**Drive wheel module for a robot vacuum**

**Who needs it and why**
- Our brand has a low-cost round robot vacuum made under contract. Each side needs a sprung, powered wheel with its harness.
- We also sell the module boxed as a spare. It must hold together when loose, and swap with a screwdriver and no soldering.

**What it must do**
- Carry 10 to 15 N a wheel (3.5 kg robot). Ride height must not change as the dust bin fills.
- Turn the wheel at 520°/s against 0.2 N m, and give 0.9 N m peak.
- Run on 14.4 V at about 5 W.
- Climb 15 mm door sills.
- Let the wheel drop at least 25 mm below ride height, still pressing the floor with 4 N or more.
- Survive 100 N pushing the tread into the robot.
- Report travel and direction in steps of 0.5 mm or finer, and signal when the wheel hangs free.
- Work indoors among dust, hair and carpet fluff.

**What it fits**
- Three chassis bosses for 3 mm thread-forming screws, at (0, 0), (134.8, −12.6) and (60.2, 30.8) mm, seen from below. Their faces are 48 mm above the floor at ride height.
- Room without harness: 165 mm long, 80 mm wide, 35 mm above the boss faces.
- The robot's bottom cover closes over the module's underside. It can carry supporting faces that the designer asks for.
- Main board sockets: 2 × 9 ways at 1.25 mm pitch, and 2 ways at 2.0 mm for motor current. The harness also carries a five-way and a four-way branch at 1.5 mm pitch and a two-pole spring contact for other parts of the robot.

**Limits**
- Mass: 260 g with harness.
- Volume: 300,000 a year of this hand.
- Factory cost: US$5 at most, with motor and harness.

# The design

The module is drawn upside down: z points from the tub's closed face toward the floor. Along the tub, x starts at the swing axis; across it, y starts at the wall on the motor's side.

**1. A wheel that can climb the sill**
- The wheel is 70 mm across. A 15 mm sill meets it 55° from the bottom; on a 50 mm wheel it would be 66°, which asks for more grip.
- An 80 mm wheel would reach 32 mm above the boss faces. With a 2 mm gap and a 1.5 mm floor that makes 35.5 mm, over the limit.
- Lifting 15 N over the sill's edge takes 15 N × 28.7 mm = 0.43 N m, within the 0.9 N m peak.

**2. The motor lies on the swing axis**
- Motor and wheel in line would take 18 mm of wheel, 22 mm of gearbox and 36 mm of motor with its rear shaft. That is 76 mm, and an 11 mm screw ear breaks the 80 mm limit.
- A motor beside the wheel on an arm with its own pivot pin adds a part, and the motor has to travel.
- So the motor sits beside the tyre in a sleeve of the gear case, and the sleeve is the pivot. The motor only turns through the swing, and its wires hardly move.
- Beside the tyre the sleeve's radius grows with draft to 20.7 mm; the tyre's is 35 mm. An arm of 57.6 mm leaves 1.9 mm between them.

**3. Motor and reduction**
- A brushed 528 motor gives 22 mN m stalled and 6,500 rpm free. A brushless motor and its driver would strain the cost aim.
- Four spur meshes, 13:41, 15:42, 13:34 and 12:30, give 57.7:1.
- At 520°/s the motor turns at 5,000 rpm and has 22 × (1 − 5,000/6,500) = 5.1 mN m left. At an assumed 92 % a mesh, the wheel gets 5.1 × 57.7 × 0.72 = 0.21 N m.
- Stalled, it gets 22 × 57.7 × 0.72 = 0.91 N m.
- The centre distances add up to 63.9 mm, so the train zigzags within the 57.6 mm arm.

**4. Teeth that grow toward the wheel**
- Modules rise from 0.5 to 0.8 as torque rises. Pinions are shifted out by 0.3 module, since 12 and 13 teeth would otherwise be undercut.
- At 0.9 N m the last mesh carries 0.9 / 0.012 = 75 N over 7 mm of face. Root stress is estimated at 35 MPa, against about 65 MPa yield for the acetal wheel and 45 MPa for the nylon pinion once moist. Repeated stalls are to be tested.
- The motor pinion is brass. The moulded gears alternate nylon and acetal, so that no plastic runs on itself.

**5. An overhung wheel on two plain bushes**
- The tread's middle is 7.2 mm outside the inner bush, and the bushes are 20.3 mm apart. At 100 N the inner bush takes 100 × 27.5 / 20.3 = 135 N.
- The 4.96 mm axle sees 720 N mm / 12.0 mm³ = 60 MPa, against about 205 MPa yield for stainless steel 304.
- At 15 N and 87 rpm the inner bush sees 1 MPa × 0.023 m/s = 0.02 MPa m/s, against about 1.8 for oiled bronze. Ball bearings would cost more for no gain here.

**6. The robot's weight seats the arm**
- From full drop to full bump the spring's pull at the tyre changes by only 3.7 N over 29 mm. A floating arm would therefore use up its whole travel when the load goes from 10 to 15 N.
- So at ride height the gearbox rests on a pad in the tub, and the spring only pushes the wheel down when the floor falls away.
- The spring pulls 7.7 N at full drop: 7.7 × 25.5 / 42.8 = 4.6 N at the tyre. At ride height it is 17.7 × 26.5 / 56.8 = 8.3 N.

**7. Open saddles that keep a loose arm**
- Both journals drop into U-shaped saddles, with 0.15 to 0.2 mm of play a side. Caps and a pivot pin would add parts and cost.
- A bar across the spring lever rides under the tub's floor and holds the arm in. It is 9.6 mm long and the slot is 5.4 mm wide; it enters by a notch at half swing.
- Left open, the notch would let the arm out again whenever the loose wheel is pushed to half swing. So a stopper, one more small moulding, fills the notch's end away from the wheel. The notch is open toward the slot and can't grip it, so a 3 mm peg on the stopper is pressed into a round hole beside the notch. Its 0.7 mm flange lies under the floor and takes the bar's pull; the passing bar clears it by 0.3 mm. One end is enough, since the saddles keep the arm from tipping round it.
- The 100 N acts about 14 mm beside the gearbox's edge on the pad and twists the arm. The pad pushes back with 100 × 56.8 / 51 = 111 N. The small journal lifts with about (111 × 26.4 − 100 × 12.1) / 44.3 = 39 N, so the bottom cover needs half bearings of 20.65 and 2.75 mm radius.

**8. Hair stops before the bush**
- A 55 mm disc on the gear case nests in the wheel's 56.8 mm opening, a 0.9 mm gap. Behind it a felt ring, squeezed from 3 to 2.2 mm, surrounds the axle.

**9. Counting at the motor**
- An encoder on the wheel would need 440 counts a turn. A six-pole magnet on the motor's rear shaft gives 12 a turn with two Hall latches, so 220 mm / (12 × 57.7) = 0.32 mm a count.
- A finger of the gear case trips a lever switch 4 mm of wheel travel before full drop.
- Motor current has its own pair of 24 AWG wires and its own plug at the main board; thinner wires carry the signals.

**How the pieces are made**
- Tub, gear case, cover, hub and notch stopper: injection-moulded ABS, which 300,000 a year pays for. In die-cast zinc the tub would grow from about 27 g to 170 g; with the 85 g motor that leaves 5 g for all other parts, which breaks the mass limit.
- The tub has 1.8 mm walls and 1° of draft, and parts at its ledge. Slides free the spring hook, lug and plug window. Stepped parting spares the gear case any slides.
- Plastic gears: moulded, with webs cored from both sides. The output gear is moulded round the axle's knurl.
- Axle: cold headed, knurled, ground on its journals. Pinion: hobbed brass. Hub insert: turned brass.
- Tyre: compression-moulded NBR, parted between its lug rows. Spring: coiled and nickel plated. Felt: die cut. Encoder board: FR4, reflowed.
- Bought: motor, magnet, bushes, pins, washers, screws, switch, connectors and the encoder's Hall latches, which aren't in the model yet.

**Assembly and service**
1. Screw the switch into the tub.
2. Press a bush and three pins into the gear case, and the other bush into the cover.
3. Press the pinion on the motor, solder on the encoder board and glue on the magnet. Slide the motor into its sleeve and screw it from the gear side.
4. Add a washer, the axle with its gear, and the felt. Stretch the tyre over the hub's bead, then press the wheel to the axle's shoulder with the axle's other end on an anvil.
5. Put in the third, first and second gears, then the other washer. Grease, and close the cover with four screws.
6. Lay the arm in at half swing, turn it to full drop, press in the notch's stopper by its peg and hook on the spring.
7. Plug in the harness. To swap a module, take off the robot's bottom cover, then undo three screws and the plugs.

**Check against the brief**
- 520°/s at 0.2 N m, and 0.9 N m peak: to be tested; calculated 0.21 and 0.91 N m, with almost no margin. Felt and bush friction must still be taken off; if that uses the margin up, the motor needs more torque.
- 5 W: to be tested; 0.345 A × 14.4 V = 5.0 W before no-load current, which the motor's maker must state.
- 15 mm sill: torque suffices; grip to be tested. Friction alone would have to reach tan 55° = 1.4, more than rubber usually gives, so the tyre's 2.4 mm lugs must hook the edge or be made deeper.
- Drop of 25 mm: met, 29 mm.
- 4 N at full drop: to be tested; 4.6 N nominal and 4.1 N with a spring 10 % weak, before journal friction.
- Constant ride height: missed at the worst spring, and with the wheel trailing at the nominal one too. Seating at rest needs an estimated 9.6 N with the arm's weight and journal friction, under the 10 N load, but a spring 10 % strong raises it to 10.4 N. Traction with the wheel trailing can also lift the arm off its pad: 0.2 N m gives 5.7 N at the floor, 44.5 mm below the swing axis, and adds 5.7 × 44.5 / 56.8 = 4.5 N, which makes 14.1 N. Before release the coil spring, whose pull grows too much over the swing, must give way to a constant-force strip spring of 7.8 N ± 10 %. At worst that leaves 7.0 × 25.5 / 42.8 = 4.2 N at full drop and seats the arm at 9.6 − 8.3 + 8.6 × 26.5 / 56.8 + 4.5 = 9.8 N; its room, and both thin margins with real journal friction, must still be checked. The model still has the coil spring.
- 100 N: axle met at 60 MPa; housings to be tested, with the bottom cover's half bearings in place.
- Travel steps: not shown yet; calculated 0.32 mm with direction, once the two Hall latches are placed on the encoder board, 30° apart round the magnet's axis. Free-wheel signal: met, 4 mm before full drop.
- Dust and hair: to be tested. The disc's gap is open, and the cover's small window at the axle is roofed but not sealed.
- Room: met, 148 × 69 mm and 27.5 mm above the boss faces, lever swing included.
- Bosses, 48 mm height and plugs: met. The ears' holes lie on the bosses' centres, the seated wheel stands 73.5 − 25.5 = 48 mm beyond their faces, and ways and pitches match.
- Holds together loose: not shown for the stopper's peg. Its 0.05 mm press fit in ABS relaxes with time, so its grip after storage must be proved or the peg glued. The spring keeps the arm at full drop, and at half swing the stopper keeps the bar under the floor. Tipped round the stopper, the arm's motor end can rise only about 2 mm, in a saddle 22 mm deep.
- Swaps with a screwdriver, without soldering: met, by three screws and plugs.
- 260 g: about 230 g estimated, to be weighed.
- 300,000 a year: moulding, heading and bought parts suit it; mould cavities and assembly times must still be worked out.
- US$5: not costed, which must be done before release. The brushed motor, plain bushes and pivot without pin or caps serve it.

design.py (build123d, millimetres) builds the pieces and their assembly, and ends with product, the parts list, where each made piece names the folder of its shop programs. Its other words: bodies: what moves as one, the first standing still; joins: how the copies of a body hold; joints: a tree, each at 0 in the pose drawn; stops: copies that meet at the end of a range; couples: gears, screws, belts and cables; followers: pushed along until they touch; springs: their two ends; cables: drawn only; order: each copy with the way it comes from, and how far; show: about six seconds of the product at work; stands: false if it is held, hung or bolted down; mounted: what a wall, door or bench holds; part_of: the larger machine; yearly: how many are made in a year; spec: the ratings, loads, sizes and flows of such a product; turn: leaves its place by turning; drives: what moves each axis. Part 1 of 2:

FILE: design.py
"""Drive wheel module of a robot vacuum, upside down, with its arm at full drop."""
from functools import cache
from math import acos, asin, atan2, copysign, cos, degrees, dist, hypot, pi, radians, sin, sqrt, tan

from build123d import *


# ---- Axes. The motor's axis is the swing axis; in the tub x = 0 there, and y = 0 at its front wall.
PIVOT_Z = 29
ARM_LENGTH = 57.6
ARM_ANGLE = 42                      # at full drop, above the tub's length
SWING = 32.5                        # to full bump
DRAFT = 1
FINE_DRAFT = 0.7

# ---- Tub
TUB_WALL, TUB_FLOOR = 1.8, 1.5
LEDGE_Z, LIP_HEIGHT, LIP_INSET = 30, 1, 0.8
TUB_FROM, TUB_TO, GEAR_BAY_TO = -25, 99.5, 87
WHEEL_BAY_Y, GEAR_BAY_Y, PIVOT_WALL_Y = 26.4, 49, 46
GEAR_BAY_Z = 6.8
NEAR_END_R, FAR_END_R, BAY_END_R, TUB_EDGE_R = 9, 16, 5, 0.7
FRONT_JOG = 1
FRONT_WALL = [(TUB_FROM, FRONT_JOG, 4), (-14, FRONT_JOG, 3), (-11, 0, 3)]     # corners: x, y, radius
WHEEL_BAY = [*FRONT_WALL, (TUB_TO, 0, 3), (TUB_TO, WHEEL_BAY_Y, 3), (42, WHEEL_BAY_Y, 40), (TUB_FROM, 24, 2.6)]
GEAR_BAY = [(TUB_FROM, 12, 2.6), (GEAR_BAY_TO, 12, 2.6), (GEAR_BAY_TO, GEAR_BAY_Y, 6), (9.5, GEAR_BAY_Y, 2.6),
            (6.5, PIVOT_WALL_Y, 1.2), (-9.6, PIVOT_WALL_Y, 2.6), (-11.6, 42.6, 0.6), (TUB_FROM, 36.6, 3.5)]
RIM = [*FRONT_WALL, (TUB_TO, 0, 3), (TUB_TO, WHEEL_BAY_Y, 3), (GEAR_BAY_TO, WHEEL_BAY_Y, 1.5), *GEAR_BAY[2:]]
JOURNAL_PLAY = 0.15                 # a side
SADDLE_TO, SADDLE_LEAD = 2.8, 0.5
POCKET_R, POCKET_Y, POCKET_END = 6, 49.2, 47.6
EAR_THICK, EAR_R, EAR_HOLE, EAR_RECESS, EAR_RECESS_DEPTH, EAR_EDGE_R = 4.5, 6.4, 4.6, 8.2, 2.6, 0.4
FAR_EAR, NEAR_EAR, SIDE_EAR = (104.6, 10.4), (-30.2, 23), (30, 53.8)
GUSSET_Y, GUSSET_THICK = 5.5, 2.2
FIN_X, FIN_THICK, FIN_OUT, FIN_TOP = 26.8, 2.1, 5.3, 45.3
SLOT_FROM, SLOT_TO, SLOT_Y = -10, 13, (27.8, 33.2)
PAD_LENGTH, PAD_Y = 3, (25, 47.6)   # a rib from wall to wall that stops the gearbox at full bump
STEP_RIB_X, STEP_RIB_THICK, STEP_RIB_Y = -15, 1.2, 35
GROOVE, GROOVE_WIDTH, GROOVE_DEPTH = [(FIN_X, 0), (-12, 24)], 1.6, 0.3
LUG_AT, LUG_R, LUG_THICK = (-26.6, 38.8), 3.5, 3
KEY_AT, KEY_ANGLE, KEY_Z = (-16.6, 40.4), 24, 10                # T-key that slides into the chassis
KEY_WEB, KEY_OUT, KEY_WIDTH, KEY_THICK = 2.4, 4.2, 7, 1.8
EJECTOR_MARKS, EJECTOR_D = [(75.5, 36), (45, 36)], 6
TUB_HOOK_X, TUB_HOOK_Y, HOOK_POST, HOOK_TOE = 69.3, 33, 3, 3  # x of the face that the loop bears on
HOOK_GAP_Z = (2.2, 4.8)

# ---- Arm. In its pieces x runs from the motor to the wheel, y toward the tub's floor, and z is the product's y.
CASE_WALL = 2
MOUTH_Z, PLATE_Z, PLATE_TOP, SEAM_Z, FACE_Z = -0.7, 27.5, 29.3, 32.5, 44.3
SLEEVE_R, SLEEVE_BORE_R = 20.5, 18.7
RIB_R, RIB_Z, RIB_ARC = 21.7, (3.3, 4.5), (134, 180)            # arcs: start, sweep
NOTCH_ARC, NOTCH_DEPTH = (117, 104), 1.5
RELIEF_ARC, RELIEF_R, RELIEF_DEPTH = (-41, 70), 19.4, 2.8
GUARD_R, GUARD_Z = 27.5, (20.4, 22)
WELL_R = GUARD_R + 0.2
NOSE_R = 18.2
HEEL = (49.5, 13, 14)               # the round that lands on the tub's pad
OUTLINE = [(ARM_LENGTH, 0, NOSE_R), (72.6, 17.9, -5), (58.2, 15.2, 8), HEEL, (12.8, 7.4, 14.4), (-1, 14.5, 4.6),
           (0, 0, 8.8), (6.4, -10.6, 5), (23.6, -26.3, -15)]    # circles that the wall runs round: x, y, radius
SEAM_LIP, SEAM_LIP_HEIGHT, SEAM_PLAY, SEAM_GAP = 0.95, 1.2, 0.1, 0.2     # stepped joint
COVER_FLOOR, COVER_BEVEL, COVER_STEP = 1.6, 1.4, 1.5
STEP_LINE = [(19.5, -14), (10, -3), (10, 30)]
BOSS_R, BOSS_TO, THRUST_R, THRUST_TO, BOSS_BORE = 2.6, 47.2, 5.5, 43.8, 2
DIMPLE_AT, DIMPLE_D, DIMPLE_DEPTH = (28.4, 5), 7, 0.3
AXLE_WINDOW = 4.3                   # narrower than the axle, so that the cover roofs the bush's running gap
SCREWS = [(45.9, -11.8), (62.2, 15.1), (14.5, -9), (-1, 14.5)]
SCREW_D, SCREW_LENGTH, SCREW_SEAT_Z, SCREW_PILOT, SCREW_HOLE, SCREW_RECESS = 2.2, 13, 41, 1.8, 2.5, 4.8
SCREW_BOSS_R, SCREW_TIES = 2.9, [-100, 12, -72, 145]              # the way from each boss to the wall that it joins
LEVER_Z = (28.8, 32)
LEVER_SEAT_X, LEVER_TOE_X = 10.4, 8.2
LEVER = [(1, 14, 0.4), (9.6, 11, 0.4), (SLOT_TO, 19, 3), (SLOT_TO, 28.7, 1.5), (LEVER_TOE_X, 28.7, 0.6), (LEVER_TOE_X, PIVOT_Z - HOOK_GAP_Z[0], 0.4),
         (LEVER_SEAT_X, PIVOT_Z - HOOK_GAP_Z[0], 0.4), (LEVER_SEAT_X, PIVOT_Z - HOOK_GAP_Z[1], 0.4), (6.2, 24, 1), (3, 22.2, 1)]   # along the tub, below the pivot
# A bar across the lever rides under the tub's floor and keeps the arm in; it enters by a notch of the slot, at half swing
KEEPER_R, KEEPER_Z, KEEPER_GAP, KEEPER_PASS = 1.6, (25.7, 35.3), 0.2, 0.4
STOPPER_FLANGE, STOPPER_THICK, STOPPER_PLAY, STOPPER_DRAFT = 1.2, 0.7, 0.1, 2      # closes the notch once the arm is in; the keeper passes under its flange
STOPPER_PEG_AT, STOPPER_PEG_D, STOPPER_GRIP = (0, 38.8), 3, 0.05                    # pressed into a round hole of the tub's floor
FINGER_R, FINGER_TO = 1.3, 34.6     # works the drop switch

# ---- Gear train, 57.7 : 1; each mesh: module, pinion teeth, wheel teeth
MESHES = [(0.5, 13, 41), (0.6, 15, 42), (0.7, 13, 34), (0.8, 12, 30)]
SHIFT, BACKLASH, PRESSURE_ANGLE = 0.3, 0.12, 20                 # the pinions are shifted out, the wheels in
ROOT_FILLET = 0.4                                               # in modules
FIRST_PIN_ANGLE, THIRD_PIN_ANGLE = 24, 138
PINION_Z, PINION_BORE = (32.8, 37), 2.28
OUTPUT_Z, OUTPUT_HUB_R, OUTPUT_RIM, OUTPUT_WEB, OUTPUT_THRUST_R = (23.4, 31.4), 3.8, 2.2, 2.4, 4.8
MIDDLE_Z, UPPER_Z = (32.4, 36.4), (37.4, 40.4)                  # the wheels turn on three levels, 1 apart
GEAR_Z = [(40.6, MIDDLE_Z[1], 33.4), (32, *UPPER_Z), (24.4, *MIDDLE_Z)]     # pinion's end, the wheel's face on that side, its other face
GEAR_HUB_WALL, GEAR_HUB_RISE, GEAR_RIM, GEAR_WEB, GEAR_END_PLAY = 1.5, 0.2, 1.4, 1.6, 0.15
COLLAR_OVER, COLLAR_DRAFT = 0.7, 10                             # beyond the pinion's tips
BORE_DRAFTED = (0, 0, 4.6)                                      # the long bore widens by 0.1 toward its pinion's end
PINS = [(2, 28.8, 14), (2, 28.4, 14), (3, 18.4, 24)]            # diameter, foot, length
PIN_PLAY, PIN_GRIP, PIN_BOSS_WALL = 0.15, 0.03, 1.3

# ---- Axle and its bearings
AXLE_D, AXLE_Z, AXLE_END_PLAY = 4.96, (4.6, 42.2), 0.3
AXLE_END_D, AXLE_END_TO = 3.9, 13.5                             # 4.15 over its knurl, which passes the bush; the wheel stops on the shoulder
GEAR_SEAT_D, GEAR_SEAT_Z = 5.1, (24.4, 30.4)                    # knurled; the output gear is moulded round it
BUSH_BORE, BUSH_D, BUSH_LENGTH = 5, 9, 4                        # ISO 2795
BUSH_SEAT, BUSH_GRIP = 8.92, 2.5
WASHER_D, WASHER_BORE, WASHER_THICK = 10, 5.3, 1
FELT_D, FELT_THICK, FELT_GAP, FELT_RECESS = 11, 3, 2.2, 1.4     # squeezed 27 %, and 37 % at the end of the axle's play
AXLE_BOSS_R, AXLE_PASS = 6.9, 6

# ---- Wheel
WHEEL_D, WHEEL_Z = 70, (4.2, 22.2)
LUGS, LUG_HEIGHT, LUG_TOP, LUG_BASE, WHEEL_TURN = 20, 2.4, 3.4, 6.2, 10
HUB_FACE_R, HUB_FACE_THICK, HUB_RIM_R, HUB_WALL = 30.6, 1.9, 30, 1.6
HUB_BOSS_R, HUB_RIBS, HUB_RIB_THICK = 6, 10, 1.2
HUB_RIB_TO, HUB_RIB_RISE_R = (12.5, 18.5), (21, 26)             # the ribs rise toward the rim
BEAD_R, BEAD_Z, BEAD_LAND = 31, (17.6, 20.6), 1                 # the rim ends in a bead, so that the tyre lies in a channel
BEAD_NOTCHES, BEAD_NOTCH_ANGLE = 10, 8                          # ribs of the tyre lie in them and take the drive
TYRE_STRETCH = 0.7                                              # a side; bore as moulded, tread as fitted (stretching adds 1 to its diameter)
INSERT_D, INSERT_BORE, INSERT_MOUTH, INSERT_LEAD = 8, 3.85, 5.4, 0.2
INSERT_GROOVE_D, INSERT_GROOVE_Z = 6.6, (6.2, 8.2)

# ---- Motor (528 size) and encoder
MOTOR_D, MOTOR_REAR_Z, MOTOR_CAP = 35.8, 5, 2
REAR_BOSS_R, REAR_BOSS_CLEAR = 4.5, 0.8                         # the board rests on it, with bare laminate this far round it
MOTOR_BOSS_D, MOTOR_BOSS_HEIGHT = 13, 4.5                       # pilot of the 500 series; the pinion passes its hole
MOTOR_SCREW_R, MOTOR_SCREW_ANGLE, MOTOR_SCREW_D, MOTOR_SCREW_LENGTH = 12.5, -14, 3, 5        # 500 series: two M3, 25 apart
SHAFT_D, SHAFT_Z = 2.3, (-8.4, PINION_Z[1])                     # a flat ram presses the pinion on until it meets the shaft's end
TAB_R, TAB_WIDTH, TAB_THICK, TAB_TO = 13.2, 2, 0.5, -2.8
BOARD_R, BOARD_FLAT, BOARD_THICK, BOARD_FACE_Y, BOARD_ANGLE, BOARD_HOLE = 17.8, 11, 1.6, -0.3, 30, 4
TAB_SLOT, BEAD_SIZE = (2.6, 1), (5.6, 3.8, 2)
MAGNET_D, MAGNET_Z, MAGNET_HUB_D, MAGNET_HUB_Z = 20, (-4.7, -2.2), 7, -7.2
MAGNET_BORE = 2.35                                              # glued, since ferrite bears no press fit
WAYS, PITCH, SOCKET_PINS_R, SOCKET_PIN_HOLE = 6, 2, 12, 0.8     # pitch and holes of JST PH
SOCKET_R, SOCKET_WIDTH, SOCKET_HEIGHT, PLUG_TO, PLUG_GRIP = (10.7, 16.2), 13.9, 4, 17.4, 0.04

# ---- Spring
SPRING_D, SPRING_WIRE, SPRING_COILS = 6.2, 0.8, 40
SPRING_FREE = 49                    # open wound, so without initial tension; the robot's weight seats the arm

# ---- Drop switch: a lever switch whose socket looks out through the tub's end wall
SWITCH_AT, SWITCH_SIZE = (-17.6, 32.5, 10.3), (9.6, 4.8, 6)
SWITCH_SCREW, SWITCH_SCREW_LENGTH = (-12, 37.3, 15.3), 6.5
SWITCH_EAR_R, SWITCH_EAR_THICK = 2.2, 1.5
NEST_WALL, NEST_TOP, NEST_PLAY = 1.3, 12.3, 0.1
PLUG_WINDOW = (4.6, 5)
SWITCH_HINGE, SWITCH_LEVER = (-20.4, 17.3), (7.5, 1.2, 2.4)     # x, z; length, thickness, width
LEVER_FREE, LEVER_TRIP, LEVER_PRESSED = 50, 35, 18              # it trips 4 mm of wheel travel before full drop, and could go on to 0
FINGER_REACH = 5.3                                              # along the lever, at full drop

# ---- Harness. Each plug: ways, rows, pitch, depth, height; then the middle of its wire face on the floor, and the way the wires leave.
MAIN_PLUG, MAIN_PLUG_AT = (9, 2, 1.25, 5.5, 4.6), ((-4.6, -91, 0), 77)
MOTOR_PLUG, MOTOR_PLUG_AT = (2, 1, 2, 6.8, 4.4), ((-36.5, 13, 0), 75)
FIVE_PLUG, FIVE_PLUG_AT = (5, 1, 1.5, 5, 3.2), ((-48, -46.5, 0), -55)
FOUR_PLUG, FOUR_PLUG_AT = (4, 1, 1.5, 5, 3.2), ((-7, -36.5, 7), -45)
PAIR_PLUG, PAIR_DEPTH, PAIR_KEY = (2, 1, 1.5, 7, 3.2), 3.6, (0.8, 0.4)      # of the inline pair and the switch: how far it enters; its key's width and height
INLINE_SOCKET, INLINE_SOCKET_AT, SHROUD = (2, 1, 1.5, 9, 4.8), ((-10.9, -44.1, 0), 221), 0.8
BLOCK_SIZE, BLOCK_AT = (5.5, 9.5, 9), ((27.3, -30.4, 0), 198)
CONTACT_WIDTH, CONTACT_PITCH, CONTACT_OUT, CONTACT_THICK = 1.6, 4, 4.5, 0.4
MOTOR_WIRE, SIGNAL_WIRE = 1.4, 1                                # 24 and 28 AWG

# ---- Worked out
WHEEL_AT = (ARM_LENGTH, 0)
CENTRES = [m * (a + b) / 2 for m, a, b in MESHES]
RATIOS = [b / a for m, a, b in MESHES]
BAY_FLOOR_Z = GEAR_BAY_Z + TUB_FLOOR
CASE_BUSH_Z, COVER_BUSH_Z = OUTPUT_Z[0] - WASHER_THICK - BUSH_LENGTH, FACE_Z - COVER_FLOOR - BUSH_LENGTH
OUTPUT_HUB_TO = COVER_BUSH_Z - WASHER_THICK - AXLE_END_PLAY
GEAR_ENDS = [sorted((z0, z2 + copysign(GEAR_HUB_RISE, z2 - z0))) for z0, z1, z2 in GEAR_Z]
SPRING_Z = sum(HOOK_GAP_Z) / 2
SPRING_FROM = (LEVER_SEAT_X - 1, sum(LEVER_Z) / 2, SPRING_Z)
SPRING_TO = (TUB_HOOK_X + 0.6, TUB_HOOK_Y, SPRING_Z)
LOW = (Align.CENTER, Align.CENTER, Align.MIN)


def polar(r, angle, at=(0, 0)):
    return (at[0] + r * cos(radians(angle)), at[1] + r * sin(radians(angle)))


def bearing(a, b):
    return degrees(atan2(b[1] - a[1], b[0] - a[0]))


def slope(angle):
    return tan(radians(angle))


def gear_axes():
    """Motor, three pins and axle; the middle pin lies where its two centre distances meet."""
    first, third = polar(CENTRES[0], FIRST_PIN_ANGLE), polar(CENTRES[3], THIRD_PIN_ANGLE, WHEEL_AT)
    span = dist(first, third)
    turn = degrees(acos((CENTRES[1] ** 2 + span ** 2 - CENTRES[2] ** 2) / (2 * CENTRES[1] * span)))
    return [(0, 0), first, polar(CENTRES[1], bearing(first, third) - turn, first), third, WHEEL_AT]


def gear_turns():
    """How each gear stands so that its teeth lie in its driver's gaps."""
    turns = [0]
    for (m, a, b), p, q in zip(MESHES, AXES, AXES[1:]):
        way = bearing(p, q)
        turns.append(way + 180 - 180 / b - (turns[-1] - way) * a / b)
    return turns


AXES = gear_axes()
TURNS = gear_turns()
MOTOR_SCREWS = [polar(MOTOR_SCREW_R, MOTOR_SCREW_ANGLE + k) for k in (0, 180)]
KEEPER_DEPTH = PIVOT_Z - GEAR_BAY_Z + KEEPER_GAP + KEEPER_R         # below the pivot, at both ends of the swing
KEEPER_AT = polar(KEEPER_DEPTH / cos(radians(SWING / 2)), 90 + ARM_ANGLE - SWING / 2)
FINGER_AT = polar(FINGER_R + SWITCH_LEVER[1] / 2, LEVER_PRESSED + 90, polar(FINGER_REACH, LEVER_PRESSED, SWITCH_HINGE))     # the tub's x, z
INLINE_WAY = INLINE_SOCKET_AT[1] - 180
INLINE_PLUG_AT = (*polar(INLINE_SOCKET[3] + PAIR_PLUG[3] - PAIR_DEPTH, INLINE_WAY, INLINE_SOCKET_AT[0]), SHROUD), INLINE_WAY


# ---- Sketches
def belt(circles, z=0, inset=0):
    """A face whose edge runs anticlockwise round circles (x, y, r) like a belt; a negative r is hollow."""
    circles = [(x, y, r - inset) for x, y, r in circles]
    ways = [bearing(a, b) - degrees(acos((a[2] - b[2]) / dist(a[:2], b[:2]))) for a, b in zip(circles, circles[1:] + circles[:1])]
    edges = []
    for k, c in enumerate(circles):
        on = lambda c, way: (*polar(c[2], way, c), z)
        sweep = (ways[k] - ways[k - 1] + 180) % 360 - 180
        sweep += 360 * (c[2] > 0 > sweep)
        edges.append(Edge.make_three_point_arc(on(c, ways[k - 1]), on(c, ways[k - 1] + sweep / 2), on(c, ways[k])))
        edges.append(Edge.make_line(on(c, ways[k]), on(circles[(k + 1) % len(circles)], ways[k])))
    return Face(Wire(edges))


def rounded(corners):
    """The circles of an anticlockwise polygon with rounded corners (x, y, r)."""
    circles = []
    for a, b, c in zip(corners[-1:] + corners, corners, corners[1:] + corners[:1]):
        turn = (bearing(b, c) - bearing(a, b) + 180) % 360 - 180
        r = b[2] if turn > 0 else -b[2]
        circles.append((*polar(r / cos(radians(turn / 2)), bearing(a, b) + turn / 2 + 90, b), r))
    return circles


def oblong(x0, x1, y0, y1, r=0.5):
    return rounded([(x0, y0, r), (x1, y0, r), (x1, y1, r), (x0, y1, r)])


def turned(circles, angle, at=(0, 0)):
    return [(*polar(hypot(x, y), bearing((0, 0), (x, y)) + angle, at), r) for x, y, r in circles]


def drafted(circles, z0, z1, inset=0, draft=DRAFT):
    """Two sections for a loft that narrows from z0 to z1 by its draft."""
    return [belt(circles, z0, inset), belt(circles, z1, inset + abs(z1 - z0) * slope(draft))]


def section(*points):
    """A half section (r, z) for a revolve about z."""
    return Face(Wire.make_polygon([(r, 0, z) for r, z in points]))


def post(at, r, z0, z1, draft=DRAFT):
    """A round boss or core pin, r at its root z0, that narrows toward z1."""
    tip, way = r - abs(z1 - z0) * slope(draft), Plane((*at, z0), z_dir=(0, 0, z1 - z0))
    return Solid.make_cone(r, tip, abs(z1 - z0), way) if draft else Solid.make_cylinder(r, abs(z1 - z0), way)


def lead_in(at, r, z, way, size=0.3):
    """The chamfer at the mouth of a hole of radius r that runs from z along way."""
    return Solid.make_cone(r + size, r - 0.2, size + 0.2, Plane((*at, z), z_dir=(0, 0, way)))


def sector(r0, r1, z0, z1, arc):
    return Solid.revolve(section((r0, z0), (r1, z0), (r1, z1), (r0, z1)).rotate(Axis.Z, arc[0]), arc[1], Axis.Z)


def teeth(module, count, shift, z):
    """An involute spur gear with filleted roots and a tooth on x; each gear gives half of the backlash."""
    pitch, alpha, blend = module * count / 2, radians(PRESSURE_ANGLE), module * ROOT_FILLET
    base, tip, root = pitch * cos(alpha), pitch + module * (1 + shift), root_radius(module, count, shift)
    involute = lambda r: tan(acos(min(base / r, 1))) - acos(min(base / r, 1))
    thick = module * (pi / 2 + 2 * shift * tan(alpha)) - BACKLASH / 2
    half = lambda r: degrees(thick / (2 * pitch) + involute(pitch) - involute(r))
    # the fillet meets the involute, or else the radial flank under the base circle
    centre = root + blend
    if centre > hypot(base, blend):
        foot, toe = hypot(base, sqrt(centre ** 2 - base ** 2) - blend), half(centre) + degrees(blend / base)
    else:
        foot, toe = sqrt(centre ** 2 - blend ** 2), half(base) + degrees(asin(blend / centre))
    radii = [foot + (tip - foot) * k / 6 for k in range(7)]
    edges = []
    for k in range(count):
        on = lambda r, angle: Vector(*polar(r, 360 * k / count + angle), z)
        along = lambda angle: Vector(*polar(1, 360 * k / count + angle + 90))
        edges += [Edge.make_tangent_arc(on(root, -toe), along(-toe), on(foot, -half(foot))),
                  Edge.make_spline([on(r, -half(r)) for r in radii]),
                  Edge.make_three_point_arc(on(tip, -half(tip)), on(tip, 0), on(tip, half(tip))),
                  Edge.make_spline([on(r, half(r)) for r in radii[::-1]]),
                  Edge.make_tangent_arc(on(root, toe), -along(toe), on(foot, half(foot))),
                  Edge.make_three_point_arc(on(root, toe), on(root, 180 / count), on(root, 360 / count - toe))]
    return Face(Wire(edges))


def root_radius(module, count, shift):
    return module * (count / 2 - 1.25 + shift)


# ---- Tub
def tub_body(inset, floor, top, edge=0):
    """Both bays as one solid: the outside, or with the wall and floor taken off, the room inside."""
    inset -= (top - LEDGE_Z) * slope(DRAFT)
    with BuildPart() as body:
        loft(drafted(rounded(RIM), top, GEAR_BAY_Z + floor, inset), ruled=True)
        with BuildSketch(Plane.XZ):
            with Locations((GEAR_BAY_TO - 0.2 - BAY_END_R, GEAR_BAY_Z + BAY_END_R)):
                Rectangle(30, 10, align=(Align.MIN, Align.MAX))
                Circle(BAY_END_R - floor, mode=Mode.SUBTRACT)
        extrude(amount=2 * GEAR_BAY_Y, both=True, mode=Mode.SUBTRACT)
        if edge:
            fillet(body.edges().filter_by(Axis.X).group_by(Axis.Z)[0].sort_by(Axis.Y)[-1], edge)
        loft(drafted(rounded(WHEEL_BAY), top, floor, inset), ruled=True)
        with BuildSketch(Plane.XZ):
            side = [(TUB_FROM + 0.3, 0, NEAR_END_R), (TUB_TO - 0.5, 0, FAR_END_R), (TUB_TO + 0.6, 50, 3), (TUB_FROM - 0.9, 50, 3)]
            add(belt(rounded(side), inset=max(floor, 0)))
        extrude(amount=2 * GEAR_BAY_Y, both=True, mode=Mode.INTERSECT)
    return body.part


def saddle(r, y0, y1, top=None):
    """A U that holds a journal of radius r and opens toward the rim, with a lead-in at the height top."""
    with BuildPart() as cut:
        with BuildSketch(Plane.XZ.offset(-y1)):
            with Locations((0, PIVOT_Z)):
                Circle(r)
                Rectangle(2 * r, r + 5, align=(Align.CENTER, Align.MIN))
            if top:
                wide = r + SADDLE_LEAD
                Polygon((-r, top - SADDLE_LEAD), (r, top - SADDLE_LEAD), (wide, top), (-wide, top), align=None)
        extrude(amount=y1 - y0)
    return cut.part


def blunt(circles, z, draft):
    """An ear or key that hangs from the ledge down to z, where its edge is rounded."""
    with BuildPart() as part:
        loft(drafted(circles, LEDGE_Z, z, draft=draft), ruled=True)
        fillet(part.edges().group_by(Axis.Z)[0], EAR_EDGE_R)
    return part.part


def floor_openings():
    half = KEEPER_R + KEEPER_PASS
    return oblong(SLOT_FROM, SLOT_TO, *SLOT_Y), oblong(-half, half, KEEPER_Z[0] - KEEPER_PASS, KEEPER_Z[1] + KEEPER_PASS)


def plug_window(x0, x1):
    """The way of the switch's plug through the end wall, narrowing from x0 to x1."""
    (_, y, z), (wide, high) = SWITCH_AT, PLUG_WINDOW
    z += SWITCH_SIZE[2] / 2
    return Solid.make_loft([Plane.YZ * face.outer_wire() for face in drafted(oblong(y - wide / 2, y + wide / 2, z - high / 2, z + high / 2), x0, x1)], ruled=True)


@cache
def make_tub():
    room = tub_body(TUB_WALL, TUB_FLOOR, LEDGE_Z + 2 * LIP_HEIGHT)
    ear_z, (x_switch, y_switch, z_switch), (l_switch, w_switch, _) = LEDGE_Z - EAR_THICK, SWITCH_AT, SWITCH_SIZE
    with BuildPart() as tub:
        add(tub_body(0, 0, LEDGE_Z, TUB_EDGE_R))
        fillet([e for f in tub.faces() if f.normal_at().Z < -0.3 for e in f.edges() if abs(e.center().Z) < 0.01 and e.length > 30], TUB_EDGE_R)
        extrude(belt(rounded(RIM), LEDGE_Z, LIP_INSET), LIP_HEIGHT, dir=(0, 0, 1))
        # three ears, the near one with a gusset
        for (x, y), way in ((FAR_EAR, 180), (NEAR_EAR, 0), (SIDE_EAR, 270)):
            add(blunt(turned([(0, 0, EAR_R), (9, 0.8 - EAR_R, 0.8), (9, EAR_R - 0.8, 0.8)], way, (x, y)), ear_z, DRAFT))
        with BuildSketch(Plane.XY.offset(LEDGE_Z)):
            Polygon((TUB_FROM + 0.3, GUSSET_Y), (TUB_FROM + 0.3, NEAR_EAR[1]), polar(EAR_R - 0.3, 235, NEAR_EAR), align=None)
        extrude(amount=-GUSSET_THICK)
        # side fin, thickest at the ledge
        for into, end in ((TUB_WALL - 0.1, TUB_EDGE_R + 0.1), (LIP_INSET - 0.1, FIN_TOP)):
            loft(drafted(oblong(FIN_X - FIN_THICK / 2, FIN_X + FIN_THICK / 2, -FIN_OUT, into, 0.45), LEDGE_Z, end, draft=FINE_DRAFT), ruled=True)
        # pocket for the cover's pivot boss
        with BuildPart(mode=Mode.PRIVATE) as pocket:
            add(saddle(POCKET_R, PIVOT_WALL_Y - 1, POCKET_Y + 1))
            loft(drafted(oblong(-8, 8, PIVOT_WALL_Y - 2, POCKET_Y), LEDGE_Z, PIVOT_Z - POCKET_R - 1), ruled=True, mode=Mode.INTERSECT)
        add(pocket.part)
        # T-key and lug that locate the tub in the chassis
        loft(drafted(turned(oblong(-KEY_WEB / 2, KEY_WEB / 2, -1, KEY_OUT + 0.8), KEY_ANGLE, KEY_AT), LEDGE_Z, KEY_Z + 0.5, draft=FINE_DRAFT), ruled=True)
        add(blunt(turned(oblong(-KEY_WIDTH / 2, KEY_WIDTH / 2, KEY_OUT, KEY_OUT + KEY_THICK, 0.8), KEY_ANGLE, KEY_AT), KEY_Z, FINE_DRAFT))
        extrude(belt([(*LUG_AT, LUG_R), (TUB_FROM + 3.5, 35, 2.5)], GEAR_BAY_Z), LUG_THICK, dir=(0, 0, 1))
        # rib in the step
        with BuildSketch(Plane.YZ.offset(STEP_RIB_X)):
            Polygon((23, 1), (26.5, 1), (STEP_RIB_Y, GEAR_BAY_Z), (STEP_RIB_Y, GEAR_BAY_Z + 1), (23, GEAR_BAY_Z + 1), align=None)
        extrude(amount=STEP_RIB_THICK / 2, both=True)
        # spring hook: base, post and toe
        y0, y1, x0 = TUB_HOOK_Y - HOOK_POST / 2, TUB_HOOK_Y + HOOK_POST / 2, TUB_HOOK_X - HOOK_POST
        extrude(belt(oblong(x0 - 1.5, TUB_HOOK_X + HOOK_TOE, y0, y1), HOOK_GAP_Z[1]), GEAR_BAY_Z - HOOK_GAP_Z[1], dir=(0, 0, 1))
        extrude(belt(oblong(x0, TUB_HOOK_X, y0, y1, 1.2), HOOK_GAP_Z[0]), HOOK_GAP_Z[1] - HOOK_GAP_Z[0], dir=(0, 0, 1))
        extrude(belt(oblong(x0, TUB_HOOK_X + HOOK_TOE, y0, y1, 1.2), 0.3), HOOK_GAP_Z[0] - 0.3, dir=(0, 0, 1))
        add(room, mode=Mode.SUBTRACT)
        # the front wall is thicker round its saddle
        with BuildPart(mode=Mode.PRIVATE) as seat:
            loft(drafted(oblong(TUB_FROM + 1.2, SLEEVE_R + 3, 1.5, SADDLE_TO + 0.15), 1, LEDGE_Z, draft=FINE_DRAFT), ruled=True)
            add(tub_body(1, 1, LEDGE_Z), mode=Mode.INTERSECT)
        add(seat.part)
        extrude(belt(oblong(-POCKET_R - 0.2, POCKET_R + 0.2, PIVOT_WALL_Y - 3, PIVOT_WALL_Y), LEDGE_Z), LIP_HEIGHT, dir=(0, 0, 1), mode=Mode.SUBTRACT)
        add(saddle(SLEEVE_R + JOURNAL_PLAY, -1, SADDLE_TO + 1, LEDGE_Z + LIP_HEIGHT), mode=Mode.SUBTRACT)
        add(saddle(BOSS_R + JOURNAL_PLAY, PIVOT_WALL_Y - 3, POCKET_END, LEDGE_Z), mode=Mode.SUBTRACT)
        # nest of the drop switch: two ribs to stand on, a side and an end fence, the boss for its screw and the window for its plug
        x0, x1, y0, y1 = x_switch - l_switch / 2, x_switch + l_switch / 2 + NEST_PLAY, y_switch - w_switch / 2 - NEST_PLAY, y_switch + w_switch / 2
        boss_top = SWITCH_SCREW[2] - SWITCH_EAR_THICK
        with BuildPart(mode=Mode.PRIVATE) as nest:
            for x in (x0 + 1.2, x1 - 1):
                loft(drafted(oblong(x, x + NEST_WALL, y0 - 1, y1 + 3), BAY_FLOOR_Z, z_switch), ruled=True)
            loft(drafted(oblong(TUB_FROM, x_switch + 1.5, y0 - NEST_WALL, y0), BAY_FLOOR_Z, NEST_TOP), ruled=True)
            loft(drafted(oblong(x1, x1 + NEST_WALL, y0, y1 + 2), BAY_FLOOR_Z, NEST_TOP), ruled=True)
            loft(drafted(turned([(0, 0, SWITCH_EAR_R), (0, 2, SWITCH_EAR_R)], KEY_ANGLE, SWITCH_SCREW), BAY_FLOOR_Z, boss_top), ruled=True)
            add(tub_body(1, 1, LEDGE_Z), mode=Mode.INTERSECT)
        add(nest.part)
        add([post(SWITCH_SCREW[:2], SCREW_PILOT / 2, boss_top, BAY_FLOOR_Z, FINE_DRAFT), plug_window(TUB_FROM - 0.5, x0)], mode=Mode.SUBTRACT)
        # the gear bay's floor is scooped under the motor sleeve
        with BuildSketch(Plane.XZ.offset(-PLATE_TOP - 0.4)):
            with Locations((0, PIVOT_Z)):
                Circle(SLEEVE_R + 0.55)
        extrude(amount=10, mode=Mode.SUBTRACT)
        # pad under the gearbox's heel: the stop at full bump
        (x, below, r), = turned([HEEL], SWING - ARM_ANGLE)
        pad_top = PIVOT_Z - below - r - (SEAM_Z - PLATE_Z) * slope(DRAFT) - 0.03
        loft(drafted(oblong(x - PAD_LENGTH / 2, x + PAD_LENGTH / 2, *PAD_Y), BAY_FLOOR_Z, pad_top), ruled=True)
        # slot for the arm's hook, whose end is the stop at full drop, and the keeper's notch
        for opening in floor_openings():
            extrude(belt(opening, GEAR_BAY_Z), TUB_FLOOR, dir=(0, 0, 1), mode=Mode.SUBTRACT)
        # hole for the peg of the notch's stopper
        peg_hole = (STOPPER_PEG_D - STOPPER_GRIP) / 2
        add([post(STOPPER_PEG_AT, peg_hole, GEAR_BAY_Z, BAY_FLOOR_Z, 0), lead_in(STOPPER_PEG_AT, peg_hole, GEAR_BAY_Z, 1, 0.2)], mode=Mode.SUBTRACT)
        for at in (FAR_EAR, NEAR_EAR, SIDE_EAR):
            add(post(at, EAR_HOLE / 2 + 0.1, LEDGE_Z, ear_z), mode=Mode.SUBTRACT)
            add(post(at, EAR_RECESS / 2, LEDGE_Z, LEDGE_Z - EAR_RECESS_DEPTH), mode=Mode.SUBTRACT)
        with BuildSketch():
            with Locations(Location((Vector(*GROOVE[0]) + Vector(*GROOVE[1])) / 2, bearing(*GROOVE))):
                Rectangle(dist(*GROOVE) + 2, GROOVE_WIDTH)
        extrude(amount=GROOVE_DEPTH, mode=Mode.SUBTRACT)
        with BuildSketch(Plane.XY.offset(BAY_FLOOR_Z)):
            with Locations(*EJECTOR_MARKS):
                Circle(EJECTOR_D / 2)
        extrude(amount=-0.15, mode=Mode.SUBTRACT)
    return tub.part


@cache
def make_notch_stopper():
    """Fills the notch's end away from the wheel; its flange under the tub's floor takes the keeper's pull, and its peg holds it there."""
    half, y0, y1 = KEEPER_R + KEEPER_PASS, SLOT_Y[1] + STOPPER_PLAY, KEEPER_Z[1] + KEEPER_PASS
    wide = half + STOPPER_FLANGE
    with BuildPart() as stopper:
        loft(drafted(oblong(STOPPER_PLAY - half, half - STOPPER_PLAY, y0, y1 - STOPPER_PLAY), GEAR_BAY_Z, BAY_FLOOR_Z - 0.1, draft=STOPPER_DRAFT), ruled=True)
        extrude(belt(oblong(-wide, wide, y0, STOPPER_PEG_AT[1] + STOPPER_PEG_D / 2 + STOPPER_FLANGE), GEAR_BAY_Z - STOPPER_THICK), STOPPER_THICK, dir=(0, 0, 1))
        add(post(STOPPER_PEG_AT, STOPPER_PEG_D / 2, GEAR_BAY_Z, BAY_FLOOR_Z - 0.1, 0))
    return stopper.part


# ---- Gear case and cover
def lever_circles():
    return turned(rounded(LEVER), ARM_ANGLE)


def bush_seat(floor, mouth):
    """Straight where it grips the bush, and drafted from there to its chamfered mouth."""
    way, r = 1 if mouth > floor else -1, BUSH_SEAT / 2
    profile = section((0, floor), (r, floor), (r, floor + way * BUSH_GRIP), (r + 0.1, mouth - way * 0.3), (r + 0.4, mouth), (0, mouth))
    return Pos(*WHEEL_AT) * Solid.revolve(profile, 360, Axis.Z)


def screw_bosses(screws, z0, z1, more=0):
    """Bosses that run into the gearbox's wall, from their roots at z0 to z1."""
    lobe = [(0, 0, SCREW_BOSS_R), (4.5, -SCREW_BOSS_R, 0.5), (4.5, SCREW_BOSS_R, 0.5)]
    with BuildPart() as bosses:
        for k in screws:
            loft(drafted(turned(lobe, SCREW_TIES[k], SCREWS[k]), z0, z1, -more, FINE_DRAFT), ruled=True)
        extrude(belt(OUTLINE, min(z0, z1), CASE_WALL - SEAM_LIP - SEAM_PLAY - 0.2 - more), abs(z1 - z0), dir=(0, 0, 1), mode=Mode.INTERSECT)
    return bosses.part


@cache
def make_gear_case():
    grow = lambda z: (SEAM_Z - z) * slope(DRAFT)
    with BuildPart() as case:
        # gearbox walls on the sleeve's end plate, and the well that reaches into the wheel
        loft(drafted(OUTLINE, GUARD_Z[1], SEAM_Z, -grow(GUARD_Z[1])), ruled=True)
        add(post(WHEEL_AT, WELL_R + 0.1, PLATE_Z, GUARD_Z[1]), mode=Mode.INTERSECT)
        loft(drafted(OUTLINE, PLATE_Z, SEAM_Z, -grow(PLATE_Z)), ruled=True)
        add(post(WHEEL_AT, GUARD_R, *GUARD_Z, 0))
        # motor sleeve: behind its rib it narrows toward the plate, under the gearbox it widens
        flare = (PLATE_TOP - RIB_Z[1]) * slope(FINE_DRAFT)
        add([post((0, 0), SLEEVE_R, RIB_Z[1], MOUTH_Z, FINE_DRAFT), post((0, 0), SLEEVE_R, RIB_Z[1], PLATE_TOP, FINE_DRAFT)])
        wider = section((SLEEVE_BORE_R, RIB_Z[1]), (SLEEVE_R + 0.05, RIB_Z[1]), (SLEEVE_R + flare, PLATE_TOP), (SLEEVE_BORE_R, PLATE_TOP))
        revolve(wider.rotate(Axis.Z, sum(RIB_ARC)), Axis.Z, 360 - RIB_ARC[1])
        add(sector(SLEEVE_BORE_R, RIB_R, *RIB_Z, RIB_ARC))
        # spring lever with its keeper, switch finger, and the lip of the stepped joint
        loft(drafted(lever_circles(), *LEVER_Z), ruled=True)
        add([post(KEEPER_AT, KEEPER_R, LEVER_Z[0], end, FINE_DRAFT) for end in KEEPER_Z])
        (*finger, r), = turned([(FINGER_AT[0], PIVOT_Z - FINGER_AT[1], FINGER_R)], ARM_ANGLE)
        add(post(finger, r, PLATE_TOP, FINGER_TO, FINE_DRAFT))
        extrude(belt(OUTLINE, SEAM_Z, CASE_WALL - SEAM_LIP), SEAM_LIP_HEIGHT, dir=(0, 0, 1))
        # gear room, with its screw bosses standing
        with BuildPart(mode=Mode.PRIVATE) as room:
            loft(drafted(OUTLINE, SEAM_Z + SEAM_LIP_HEIGHT, GUARD_Z[1], CASE_WALL), ruled=True)
            add(post(WHEEL_AT, WELL_R - 1.7, PLATE_TOP, GUARD_Z[1]), mode=Mode.INTERSECT)
            loft(drafted(OUTLINE, SEAM_Z + SEAM_LIP_HEIGHT, PLATE_TOP, CASE_WALL), ruled=True)
        add(room.part, mode=Mode.SUBTRACT)
        add([screw_bosses((0, 1), GUARD_Z[1], SEAM_Z), screw_bosses((2, 3), PLATE_TOP, SEAM_Z)])
        add(screw_bosses(range(len(SCREWS)), SEAM_Z + SEAM_LIP_HEIGHT, SEAM_Z, SEAM_PLAY), mode=Mode.SUBTRACT)
        for at in SCREWS:
            add(post(at, SCREW_PILOT / 2, SEAM_Z, GUARD_Z[1] + 2 if dist(at, WHEEL_AT) < WELL_R else PLATE_Z, FINE_DRAFT), mode=Mode.SUBTRACT)
        # seats of the three gear pins
        for at, (d, foot, length), ends, floor in zip(AXES[1:], PINS, GEAR_ENDS, (PLATE_TOP, PLATE_TOP, GUARD_Z[1])):
            top, boss, seat = ends[0] - GEAR_END_PLAY, d / 2 + PIN_BOSS_WALL + 0.2, (d - PIN_GRIP) / 2
            add(post(at, boss, floor, top))
            if foot < floor - 1:
                add(post(at, boss, floor, foot - 1.2))
            add([post(at, seat, top, foot, 0), lead_in(at, seat, top, -1)], mode=Mode.SUBTRACT)
        # axle boss: bush from inside, felt from outside
        felt_top = AXLE_END_TO + FELT_GAP
        add(post(WHEEL_AT, AXLE_BOSS_R, GUARD_Z[0], felt_top - FELT_RECESS))
        add([bush_seat(CASE_BUSH_Z, GUARD_Z[1]), post(WHEEL_AT, AXLE_PASS / 2, CASE_BUSH_Z, felt_top, 0), post(WHEEL_AT, FELT_D / 2, felt_top, felt_top - FELT_RECESS, 0)], mode=Mode.SUBTRACT)
        # motor room, wire notch, relief, and the motor's pilot and screw holes
        add([post((0, 0), SLEEVE_BORE_R, MOUTH_Z, PLATE_Z, FINE_DRAFT), sector(SLEEVE_BORE_R - 1, RIB_R, MOUTH_Z, MOUTH_Z + NOTCH_DEPTH, NOTCH_ARC),
             sector(SLEEVE_BORE_R - 1, RELIEF_R, MOUTH_Z, MOUTH_Z + RELIEF_DEPTH, RELIEF_ARC)], mode=Mode.SUBTRACT)
        add(lead_in((0, 0), MOTOR_BOSS_D / 2 + 0.06, PLATE_Z, 1), mode=Mode.SUBTRACT)
        add([post((0, 0), MOTOR_BOSS_D / 2 + 0.06, PLATE_Z, PLATE_TOP, 0), *[post(at, MOTOR_SCREW_D / 2 + 0.2, PLATE_Z, PLATE_TOP, 0) for at in MOTOR_SCREWS]], mode=Mode.SUBTRACT)
    return case.part


def step_face(z, shift=0):
    """What lies on the pivot's side of the step in the cover's face."""
    line = [(x + shift, y, z) for x, y in STEP_LINE]
    return Face(Wire.make_polygon([*line, (-20, line[-1][1], z), (-20, -30, z), (line[0][0], -30, z)]))


@cache
def make_gear_cover():
    ceiling, low_face = FACE_Z - COVER_FLOOR, FACE_Z - COVER_STEP
    with BuildPart() as cover:
        loft(drafted(OUTLINE, SEAM_Z + SEAM_GAP, FACE_Z, draft=1.5), ruled=True)
        chamfer(cover.edges().group_by(Axis.Z)[-1], COVER_BEVEL)
        extrude(step_face(low_face), COVER_STEP, dir=(0, 0, 1), mode=Mode.SUBTRACT)
        revolve(section((0, low_face), (THRUST_R, low_face), (THRUST_R, THRUST_TO), (BOSS_R, THRUST_TO), (BOSS_R, BOSS_TO - 0.5), (BOSS_R - 0.5, BOSS_TO), (0, BOSS_TO)), Axis.Z)
        with BuildPart(mode=Mode.PRIVATE) as room:
            loft(drafted(OUTLINE, SEAM_Z, ceiling, CASE_WALL), ruled=True)
            extrude(step_face(ceiling - COVER_STEP, CASE_WALL), COVER_STEP, dir=(0, 0, 1), mode=Mode.SUBTRACT)
            extrude(belt(OUTLINE, SEAM_Z, CASE_WALL - SEAM_LIP - SEAM_PLAY), SEAM_LIP_HEIGHT + SEAM_PLAY, dir=(0, 0, 1))
            add(post((0, 0), BOSS_BORE / 2, ceiling - COVER_STEP, BOSS_TO - COVER_FLOOR))
        add(room.part, mode=Mode.SUBTRACT)
        # screw tubes with their recesses
        add([screw_bosses((0, 1, 2), ceiling, SEAM_Z), screw_bosses((3,), ceiling - COVER_STEP, SEAM_Z)])
        for at in SCREWS:
            add(post(at, SCREW_RECESS / 2 + 1, ceiling, SCREW_SEAT_Z - 1.4))
            add([post(at, SCREW_HOLE / 2 + 0.05, SEAM_Z, SCREW_SEAT_Z, FINE_DRAFT), post(at, SCREW_RECESS / 2, FACE_Z, SCREW_SEAT_Z)], mode=Mode.SUBTRACT)
        # sockets for the pins' upper ends
        for at, (d, foot, length), ends in zip(AXES[1:], PINS, GEAR_ENDS):
            mouth = ends[1] + GEAR_END_PLAY
            add(post(at, d / 2 + PIN_BOSS_WALL, ceiling, mouth))
            add([post(at, d / 2 + 0.09, mouth, foot + length + 0.3, FINE_DRAFT), lead_in(at, d / 2 + 0.09, mouth, 1)], mode=Mode.SUBTRACT)
        # seat of the outer bush
        add(post(WHEEL_AT, BUSH_D / 2 + 1.6, ceiling, COVER_BUSH_Z + 0.2))
        add([bush_seat(ceiling, COVER_BUSH_Z + 0.2), post(WHEEL_AT, AXLE_WINDOW / 2, ceiling, FACE_Z, 0)], mode=Mode.SUBTRACT)
        add(post(DIMPLE_AT, DIMPLE_D / 2, FACE_Z, FACE_Z - DIMPLE_DEPTH, 70), mode=Mode.SUBTRACT)
    return cover.part


# ---- Gears
@cache
def make_pinion():
    module, count, _ = MESHES[0]
    with BuildPart() as pinion:
        extrude(teeth(module, count, SHIFT, PINION_Z[0]), PINION_Z[1] - PINION_Z[0], dir=(0, 0, 1))
        add([post((0, 0), PINION_BORE / 2, *PINION_Z, 0), lead_in((0, 0), SHAFT_D / 2, PINION_Z[0], 1)], mode=Mode.SUBTRACT)
    return pinion.part


def compound_gear(k):
    """The wheel of mesh k with the pinion of the next on one side, and a web cored from both sides."""
    (module, _, count), (next_module, next_count, _), (z0, z1, z2) = MESHES[k], MESHES[k + 1], GEAR_Z[k]
    way, bore = copysign(1, z2 - z0), (PINS[k][0] + PIN_PLAY) / 2
    rim, recess = root_radius(module, count, -SHIFT) - GEAR_RIM, (z2 - z1 - way * GEAR_WEB) / 2
    with BuildPart() as gear:
        extrude(teeth(module, count, -SHIFT, z1), abs(z2 - z1), dir=(0, 0, way))
        add([post((0, 0), rim, z1, z1 + recess), post((0, 0), rim, z2, z2 - recess)], mode=Mode.SUBTRACT)
        # the pinion's teeth stand on a collar, which buttresses them
        add(post((0, 0), next_module * (next_count / 2 + 1 + SHIFT) + COLLAR_OVER, z1 + recess, z1, COLLAR_DRAFT))
        extrude(teeth(next_module, next_count, SHIFT, z0), abs(z1 - z0), dir=(0, 0, way))
        add(post((0, 0), bore + GEAR_HUB_WALL, z2 - recess, z2 + way * GEAR_HUB_RISE))
        add([post((0, 0), bore, *GEAR_ENDS[k], 0), lead_in((0, 0), bore, GEAR_ENDS[k][0], 1)], mode=Mode.SUBTRACT)
        if BORE_DRAFTED[k]:
            add(post((0, 0), bore + BORE_DRAFTED[k] * slope(FINE_DRAFT), z0, z0 + way * BORE_DRAFTED[k], FINE_DRAFT), mode=Mode.SUBTRACT)
    return gear.part


@cache
def make_first_gear():
    return compound_gear(0)


@cache
def make_second_gear():
    return compound_gear(1)


@cache
def make_third_gear():
    return compound_gear(2)


@cache
def make_output_gear():
    (module, _, count), (z0, z1) = MESHES[3], OUTPUT_Z
    rim, recess = root_radius(module, count, -SHIFT) - OUTPUT_RIM, (z1 - z0 - OUTPUT_WEB) / 2
    with BuildPart() as gear:
        extrude(teeth(module, count, -SHIFT, z0), z1 - z0, dir=(0, 0, 1))
        add([post((0, 0), rim, z0, z0 + recess), post((0, 0), rim, z1, z1 - recess)], mode=Mode.SUBTRACT)
        add([post((0, 0), OUTPUT_THRUST_R, z0 + recess, z0), post((0, 0), OUTPUT_HUB_R + 0.1, z1 - recess, OUTPUT_HUB_TO)])
        revolve(section(*axle_profile()), Axis.Z, mode=Mode.SUBTRACT)
    return gear.part


# ---- Axle, bearings and wheel
def axle_profile():
    (z0, z1), (s0, s1) = AXLE_Z, GEAR_SEAT_Z
    end, shaft, seat = AXLE_END_D / 2, AXLE_D / 2, GEAR_SEAT_D / 2
    return [(0, z0), (end - 0.3, z0), (end, z0 + 0.3), (end, AXLE_END_TO), (shaft, AXLE_END_TO), (shaft, s0), (seat, s0), (seat, s1), (shaft, s1),
            (shaft, z1 - 0.3), (shaft - 0.3, z1), (0, z1)]


@cache
def make_axle():
    # The two knurls are drawn plain, at the size of their blanks
    with BuildPart() as axle:
        revolve(section(*axle_profile()), Axis.Z)
    return axle.part


@cache
def make_bush():
    with BuildPart() as bush:
        Cylinder(BUSH_D / 2, BUSH_LENGTH, align=LOW)
        Hole(BUSH_BORE / 2)
        chamfer(bush.edges().filter_by(GeomType.CIRCLE), 0.3)
    return bush.part


def ring(outside, bore, thick):
    with BuildPart() as part:
        Cylinder(outside / 2, thick, align=LOW)
        Hole(bore / 2)
    return part.part


@cache
def make_felt_seal():
    return ring(FELT_D, BUSH_BORE, FELT_THICK)


@cache
def make_thrust_washer():
    return ring(WASHER_D, WASHER_BORE, WASHER_THICK)


def insert_outside():
    r, (g0, g1) = INSERT_D / 2, INSERT_GROOVE_Z
    return [(r, WHEEL_Z[0]), (r, g0), (INSERT_GROOVE_D / 2, g0), (INSERT_GROOVE_D / 2, g1), (r, g1), (r, AXLE_END_TO)]


def insert_bore():
    bore, mouth = INSERT_BORE / 2, INSERT_MOUTH / 2
    return [(bore + INSERT_LEAD, AXLE_END_TO), (bore, AXLE_END_TO - INSERT_LEAD), (bore, WHEEL_Z[0] + mouth - bore), (mouth, WHEEL_Z[0])]


@cache
def make_hub_insert():
    # The knurl is drawn plain
    with BuildPart() as insert:
        revolve(section(*insert_outside(), *insert_bore()), Axis.Z)
    return insert.part


def hub_rim(less=0):
    """The tyre's seat with its notched bead, solid; the bead's ramp leads the tyre on."""
    (z0, z1), seat, crest = BEAD_Z, HUB_RIM_R - less, BEAD_R - less
    bead = section((seat - 1, z0), (crest, z0), (crest, z0 + BEAD_LAND), (seat + 0.2, z1), (seat - 1, z1))
    with BuildPart() as rim:
        add(post((0, 0), seat, WHEEL_Z[0] + HUB_FACE_THICK, z1, 0))
        for k in range(BEAD_NOTCHES):
            revolve(bead.rotate(Axis.Z, 360 * k / BEAD_NOTCHES + BEAD_NOTCH_ANGLE / 2), Axis.Z, 360 / BEAD_NOTCHES - BEAD_NOTCH_ANGLE)
    return rim.part


@cache
def make_hub():
    floor, inner = WHEEL_Z[0] + HUB_FACE_THICK, HUB_RIM_R - HUB_WALL
    rib = oblong(HUB_BOSS_R - 1, inner + 0.6, -HUB_RIB_THICK / 2, HUB_RIB_THICK / 2, 0.3)
    with BuildPart() as hub:
        add(post((0, 0), HUB_FACE_R, WHEEL_Z[0], floor, 0))
        chamfer(hub.edges().sort_by(Axis.Z)[0], 0.25)
        add(hub_rim())
        add(post((0, 0), inner + 0.1, BEAD_Z[1], floor, FINE_DRAFT), mode=Mode.SUBTRACT)
        for k in range(HUB_RIBS):
            loft(drafted(turned(rib, 360 * (k + 0.5) / HUB_RIBS), floor, HUB_RIB_TO[1], draft=FINE_DRAFT), ruled=True)
        revolve(section((0, HUB_RIB_TO[0]), *zip(HUB_RIB_RISE_R, HUB_RIB_TO), (0, HUB_RIB_TO[1])), Axis.Z, mode=Mode.SUBTRACT)
        add(post((0, 0), HUB_BOSS_R, floor, AXLE_END_TO))
        revolve(section((0, WHEEL_Z[0]), *insert_outside(), (0, AXLE_END_TO)), Axis.Z, mode=Mode.SUBTRACT)
    return hub.part

@cache
def make_tyre():
    (z0, z1), tip = WHEEL_Z, WHEEL_D / 2
    root, middle = tip - LUG_HEIGHT, sum(WHEEL_Z) / 2
    flank = LUG_BASE / 2 + (LUG_BASE - LUG_TOP) / 2 / LUG_HEIGHT
    lug = rounded([(root - 1, -flank, 0.3), (tip, -LUG_TOP / 2, 0.7), (tip, LUG_TOP / 2, 0.7), (root - 1, flank, 0.3)])
    with BuildPart() as tyre:
        add(post((0, 0), root, z0, z1, 0))
        for row, (z, turn) in enumerate(((z0, 0), (middle, 180 / LUGS))):
            extrude([belt(turned(lug, turn + 360 * k / LUGS), z) for k in range(LUGS)], middle - z0, dir=(0, 0, 1))
        add([hub_rim(TYRE_STRETCH), post((0, 0), HUB_FACE_R - TYRE_STRETCH, z0, z0 + HUB_FACE_THICK, 0)], mode=Mode.SUBTRACT)
        # on the gearbox's side a lip covers the rim's end
        add([lead_in((0, 0), HUB_FACE_R - TYRE_STRETCH, z0, 1, TYRE_STRETCH), post((0, 0), HUB_RIM_R - HUB_WALL, BEAD_Z[1], z1, 0)], mode=Mode.SUBTRACT)
    return tyre.part


# ---- Motor and encoder
@cache
def make_motor():
    r, z0 = MOTOR_D / 2, MOTOR_REAR_Z + MOTOR_CAP
    with BuildPart() as can:
        revolve(section((r - 4, z0), (r, z0), (r, PLATE_Z - 1), (r - 1, PLATE_Z), (MOTOR_BOSS_D / 2, PLATE_Z), (MOTOR_BOSS_D / 2, PLATE_Z + MOTOR_BOSS_HEIGHT),
                        (SHAFT_D / 2 + 0.02, PLATE_Z + MOTOR_BOSS_HEIGHT), (SHAFT_D / 2 + 0.02, PLATE_Z - 4), (r - 4, PLATE_Z - 4)), Axis.Z)
        add([post(at, MOTOR_SCREW_D / 2, PLATE_Z, PLATE_Z - 4, 0) for at in MOTOR_SCREWS], mode=Mode.SUBTRACT)
    return can.part


@cache
def make_motor_cap():
    with BuildPart() as cap:
        add([post((0, 0), MOTOR_D / 2, MOTOR_REAR_Z, MOTOR_REAR_Z + MOTOR_CAP, 0), post((0, 0), REAR_BOSS_R, MOTOR_REAR_Z, BOARD_FACE_Y + BOARD_THICK, 0)])
        Hole(SHAFT_D / 2 + 0.02)
    return cap.part


@cache
def make_motor_tab():
    with BuildPart() as tab:
        with BuildSketch(Plane.XY.offset(BOARD_FACE_Y + BOARD_THICK - MOTOR_REAR_Z)):
            Rectangle(TAB_WIDTH, TAB_THICK)
        extrude(amount=MOTOR_REAR_Z - TAB_TO)
    return tab.part


@cache
def make_solder_bead():
    with BuildPart() as bead:
        with BuildSketch(Plane.XY.offset(BOARD_THICK)):
            SlotOverall(*BEAD_SIZE[:2])
        with BuildSketch(Plane.XY.offset(BOARD_THICK + BEAD_SIZE[2])):
            SlotOverall(TAB_WIDTH + 1, TAB_THICK + 1)
        loft(ruled=True)
        fillet(bead.edges().group_by(Axis.Z)[-1], 0.8)
        add(make_motor_tab(), mode=Mode.SUBTRACT)
    return bead.part


@cache
def make_motor_rotor():
    with BuildPart() as rotor:
        add(post((0, 0), SHAFT_D / 2, *SHAFT_Z, 0))
        chamfer(rotor.edges().filter_by(GeomType.CIRCLE), 0.3)
        add(post((0, 0), MOTOR_D / 2 - 4.4, MOTOR_REAR_Z + MOTOR_CAP + 0.1, PLATE_Z - 4.1, 0))
    return rotor.part


@cache
def make_magnet_disc():
    with BuildPart() as disc:
        add([post((0, 0), MAGNET_D / 2, *MAGNET_Z, 0), post((0, 0), MAGNET_HUB_D / 2, MAGNET_Z[0], MAGNET_HUB_Z, 0)])
        chamfer([e for e in disc.edges().filter_by(GeomType.CIRCLE) if e.radius > MAGNET_HUB_D or e.center().Z < MAGNET_Z[0] - 1], 0.25)
        Hole(MAGNET_BORE / 2)
        add(lead_in((0, 0), MAGNET_BORE / 2, MAGNET_HUB_Z, 1, 0.5), mode=Mode.SUBTRACT)
    return disc.part


WAY_Y = [PITCH * ((WAYS - 1) / 2 - k) for k in range(WAYS)]


@cache
def make_encoder_board():
    with BuildPart() as board:
        with BuildSketch():
            Circle(BOARD_R)
            with Locations((BOARD_FLAT, 0)):
                Rectangle(BOARD_R, 2 * BOARD_R, align=(Align.MIN, Align.CENTER), mode=Mode.SUBTRACT)
            Circle(BOARD_HOLE / 2, mode=Mode.SUBTRACT)
            with Locations((0, TAB_R), (0, -TAB_R)):
                SlotOverall(*TAB_SLOT, mode=Mode.SUBTRACT)
            with Locations(*[(-SOCKET_PINS_R, y) for y in WAY_Y]):
                Circle(SOCKET_PIN_HOLE / 2, mode=Mode.SUBTRACT)
        extrude(amount=BOARD_THICK)
    return board.part


PLUG_SIZE = (PLUG_TO - SOCKET_PINS_R - 0.8, SOCKET_WIDTH - 1.2, SOCKET_HEIGHT - 1.2)


@cache
def make_board_socket():
    with BuildPart() as socket:
        extrude(belt(oblong(-SOCKET_R[1], -SOCKET_R[0], -SOCKET_WIDTH / 2, SOCKET_WIDTH / 2, 0.3), BOARD_THICK), SOCKET_HEIGHT, dir=(0, 0, 1))
        with Locations((-PLUG_TO, 0, BOARD_THICK + SOCKET_HEIGHT / 2)):
            Box(PLUG_SIZE[0], PLUG_SIZE[1] - PLUG_GRIP, PLUG_SIZE[2] - PLUG_GRIP, align=(Align.MIN, Align.CENTER, Align.CENTER), mode=Mode.SUBTRACT)
        for y in WAY_Y:
            add(post((-SOCKET_PINS_R, y), 0.3, BOARD_THICK, -1.5, 0))
            add(post((-SOCKET_PINS_R, y), 0.3, BOARD_THICK + SOCKET_HEIGHT, BOARD_THICK + SOCKET_HEIGHT - 0.5, 0), mode=Mode.SUBTRACT)
    return socket.part


@cache
def make_board_plug():
    with BuildPart() as plug:
        with Locations((-PLUG_TO, 0, BOARD_THICK + SOCKET_HEIGHT / 2)):
            Box(*PLUG_SIZE, align=(Align.MIN, Align.CENTER, Align.CENTER))
            Box(PLUG_TO - SOCKET_R[1] - 0.2, SOCKET_WIDTH, SOCKET_HEIGHT - 0.4, align=(Align.MIN, Align.CENTER, Align.CENTER))
    return plug.part


# ---- Screws, pins and spring
def pan_screw(d, length, head_d, head_height, point, tip_d):
    with BuildPart() as screw:
        with BuildSketch(Plane.XZ):
            with BuildLine():
                Polyline((0.3 * head_d, head_height), (0, head_height), (0, -length), (tip_d / 2, -length), (d / 2, point - length), (d / 2, 0), (head_d / 2, 0), (head_d / 2, head_height / 2))
                RadiusArc((head_d / 2, head_height / 2), (0.3 * head_d, head_height), -0.35 * head_d)
            make_face()
        revolve(axis=Axis.Z)
        with BuildSketch(Plane.XY.offset(head_height)):
            Rectangle(0.55 * head_d, 0.25 * d)
            Rectangle(0.25 * d, 0.55 * head_d)
        extrude(amount=-0.6 * head_height, mode=Mode.SUBTRACT)
    return screw.part
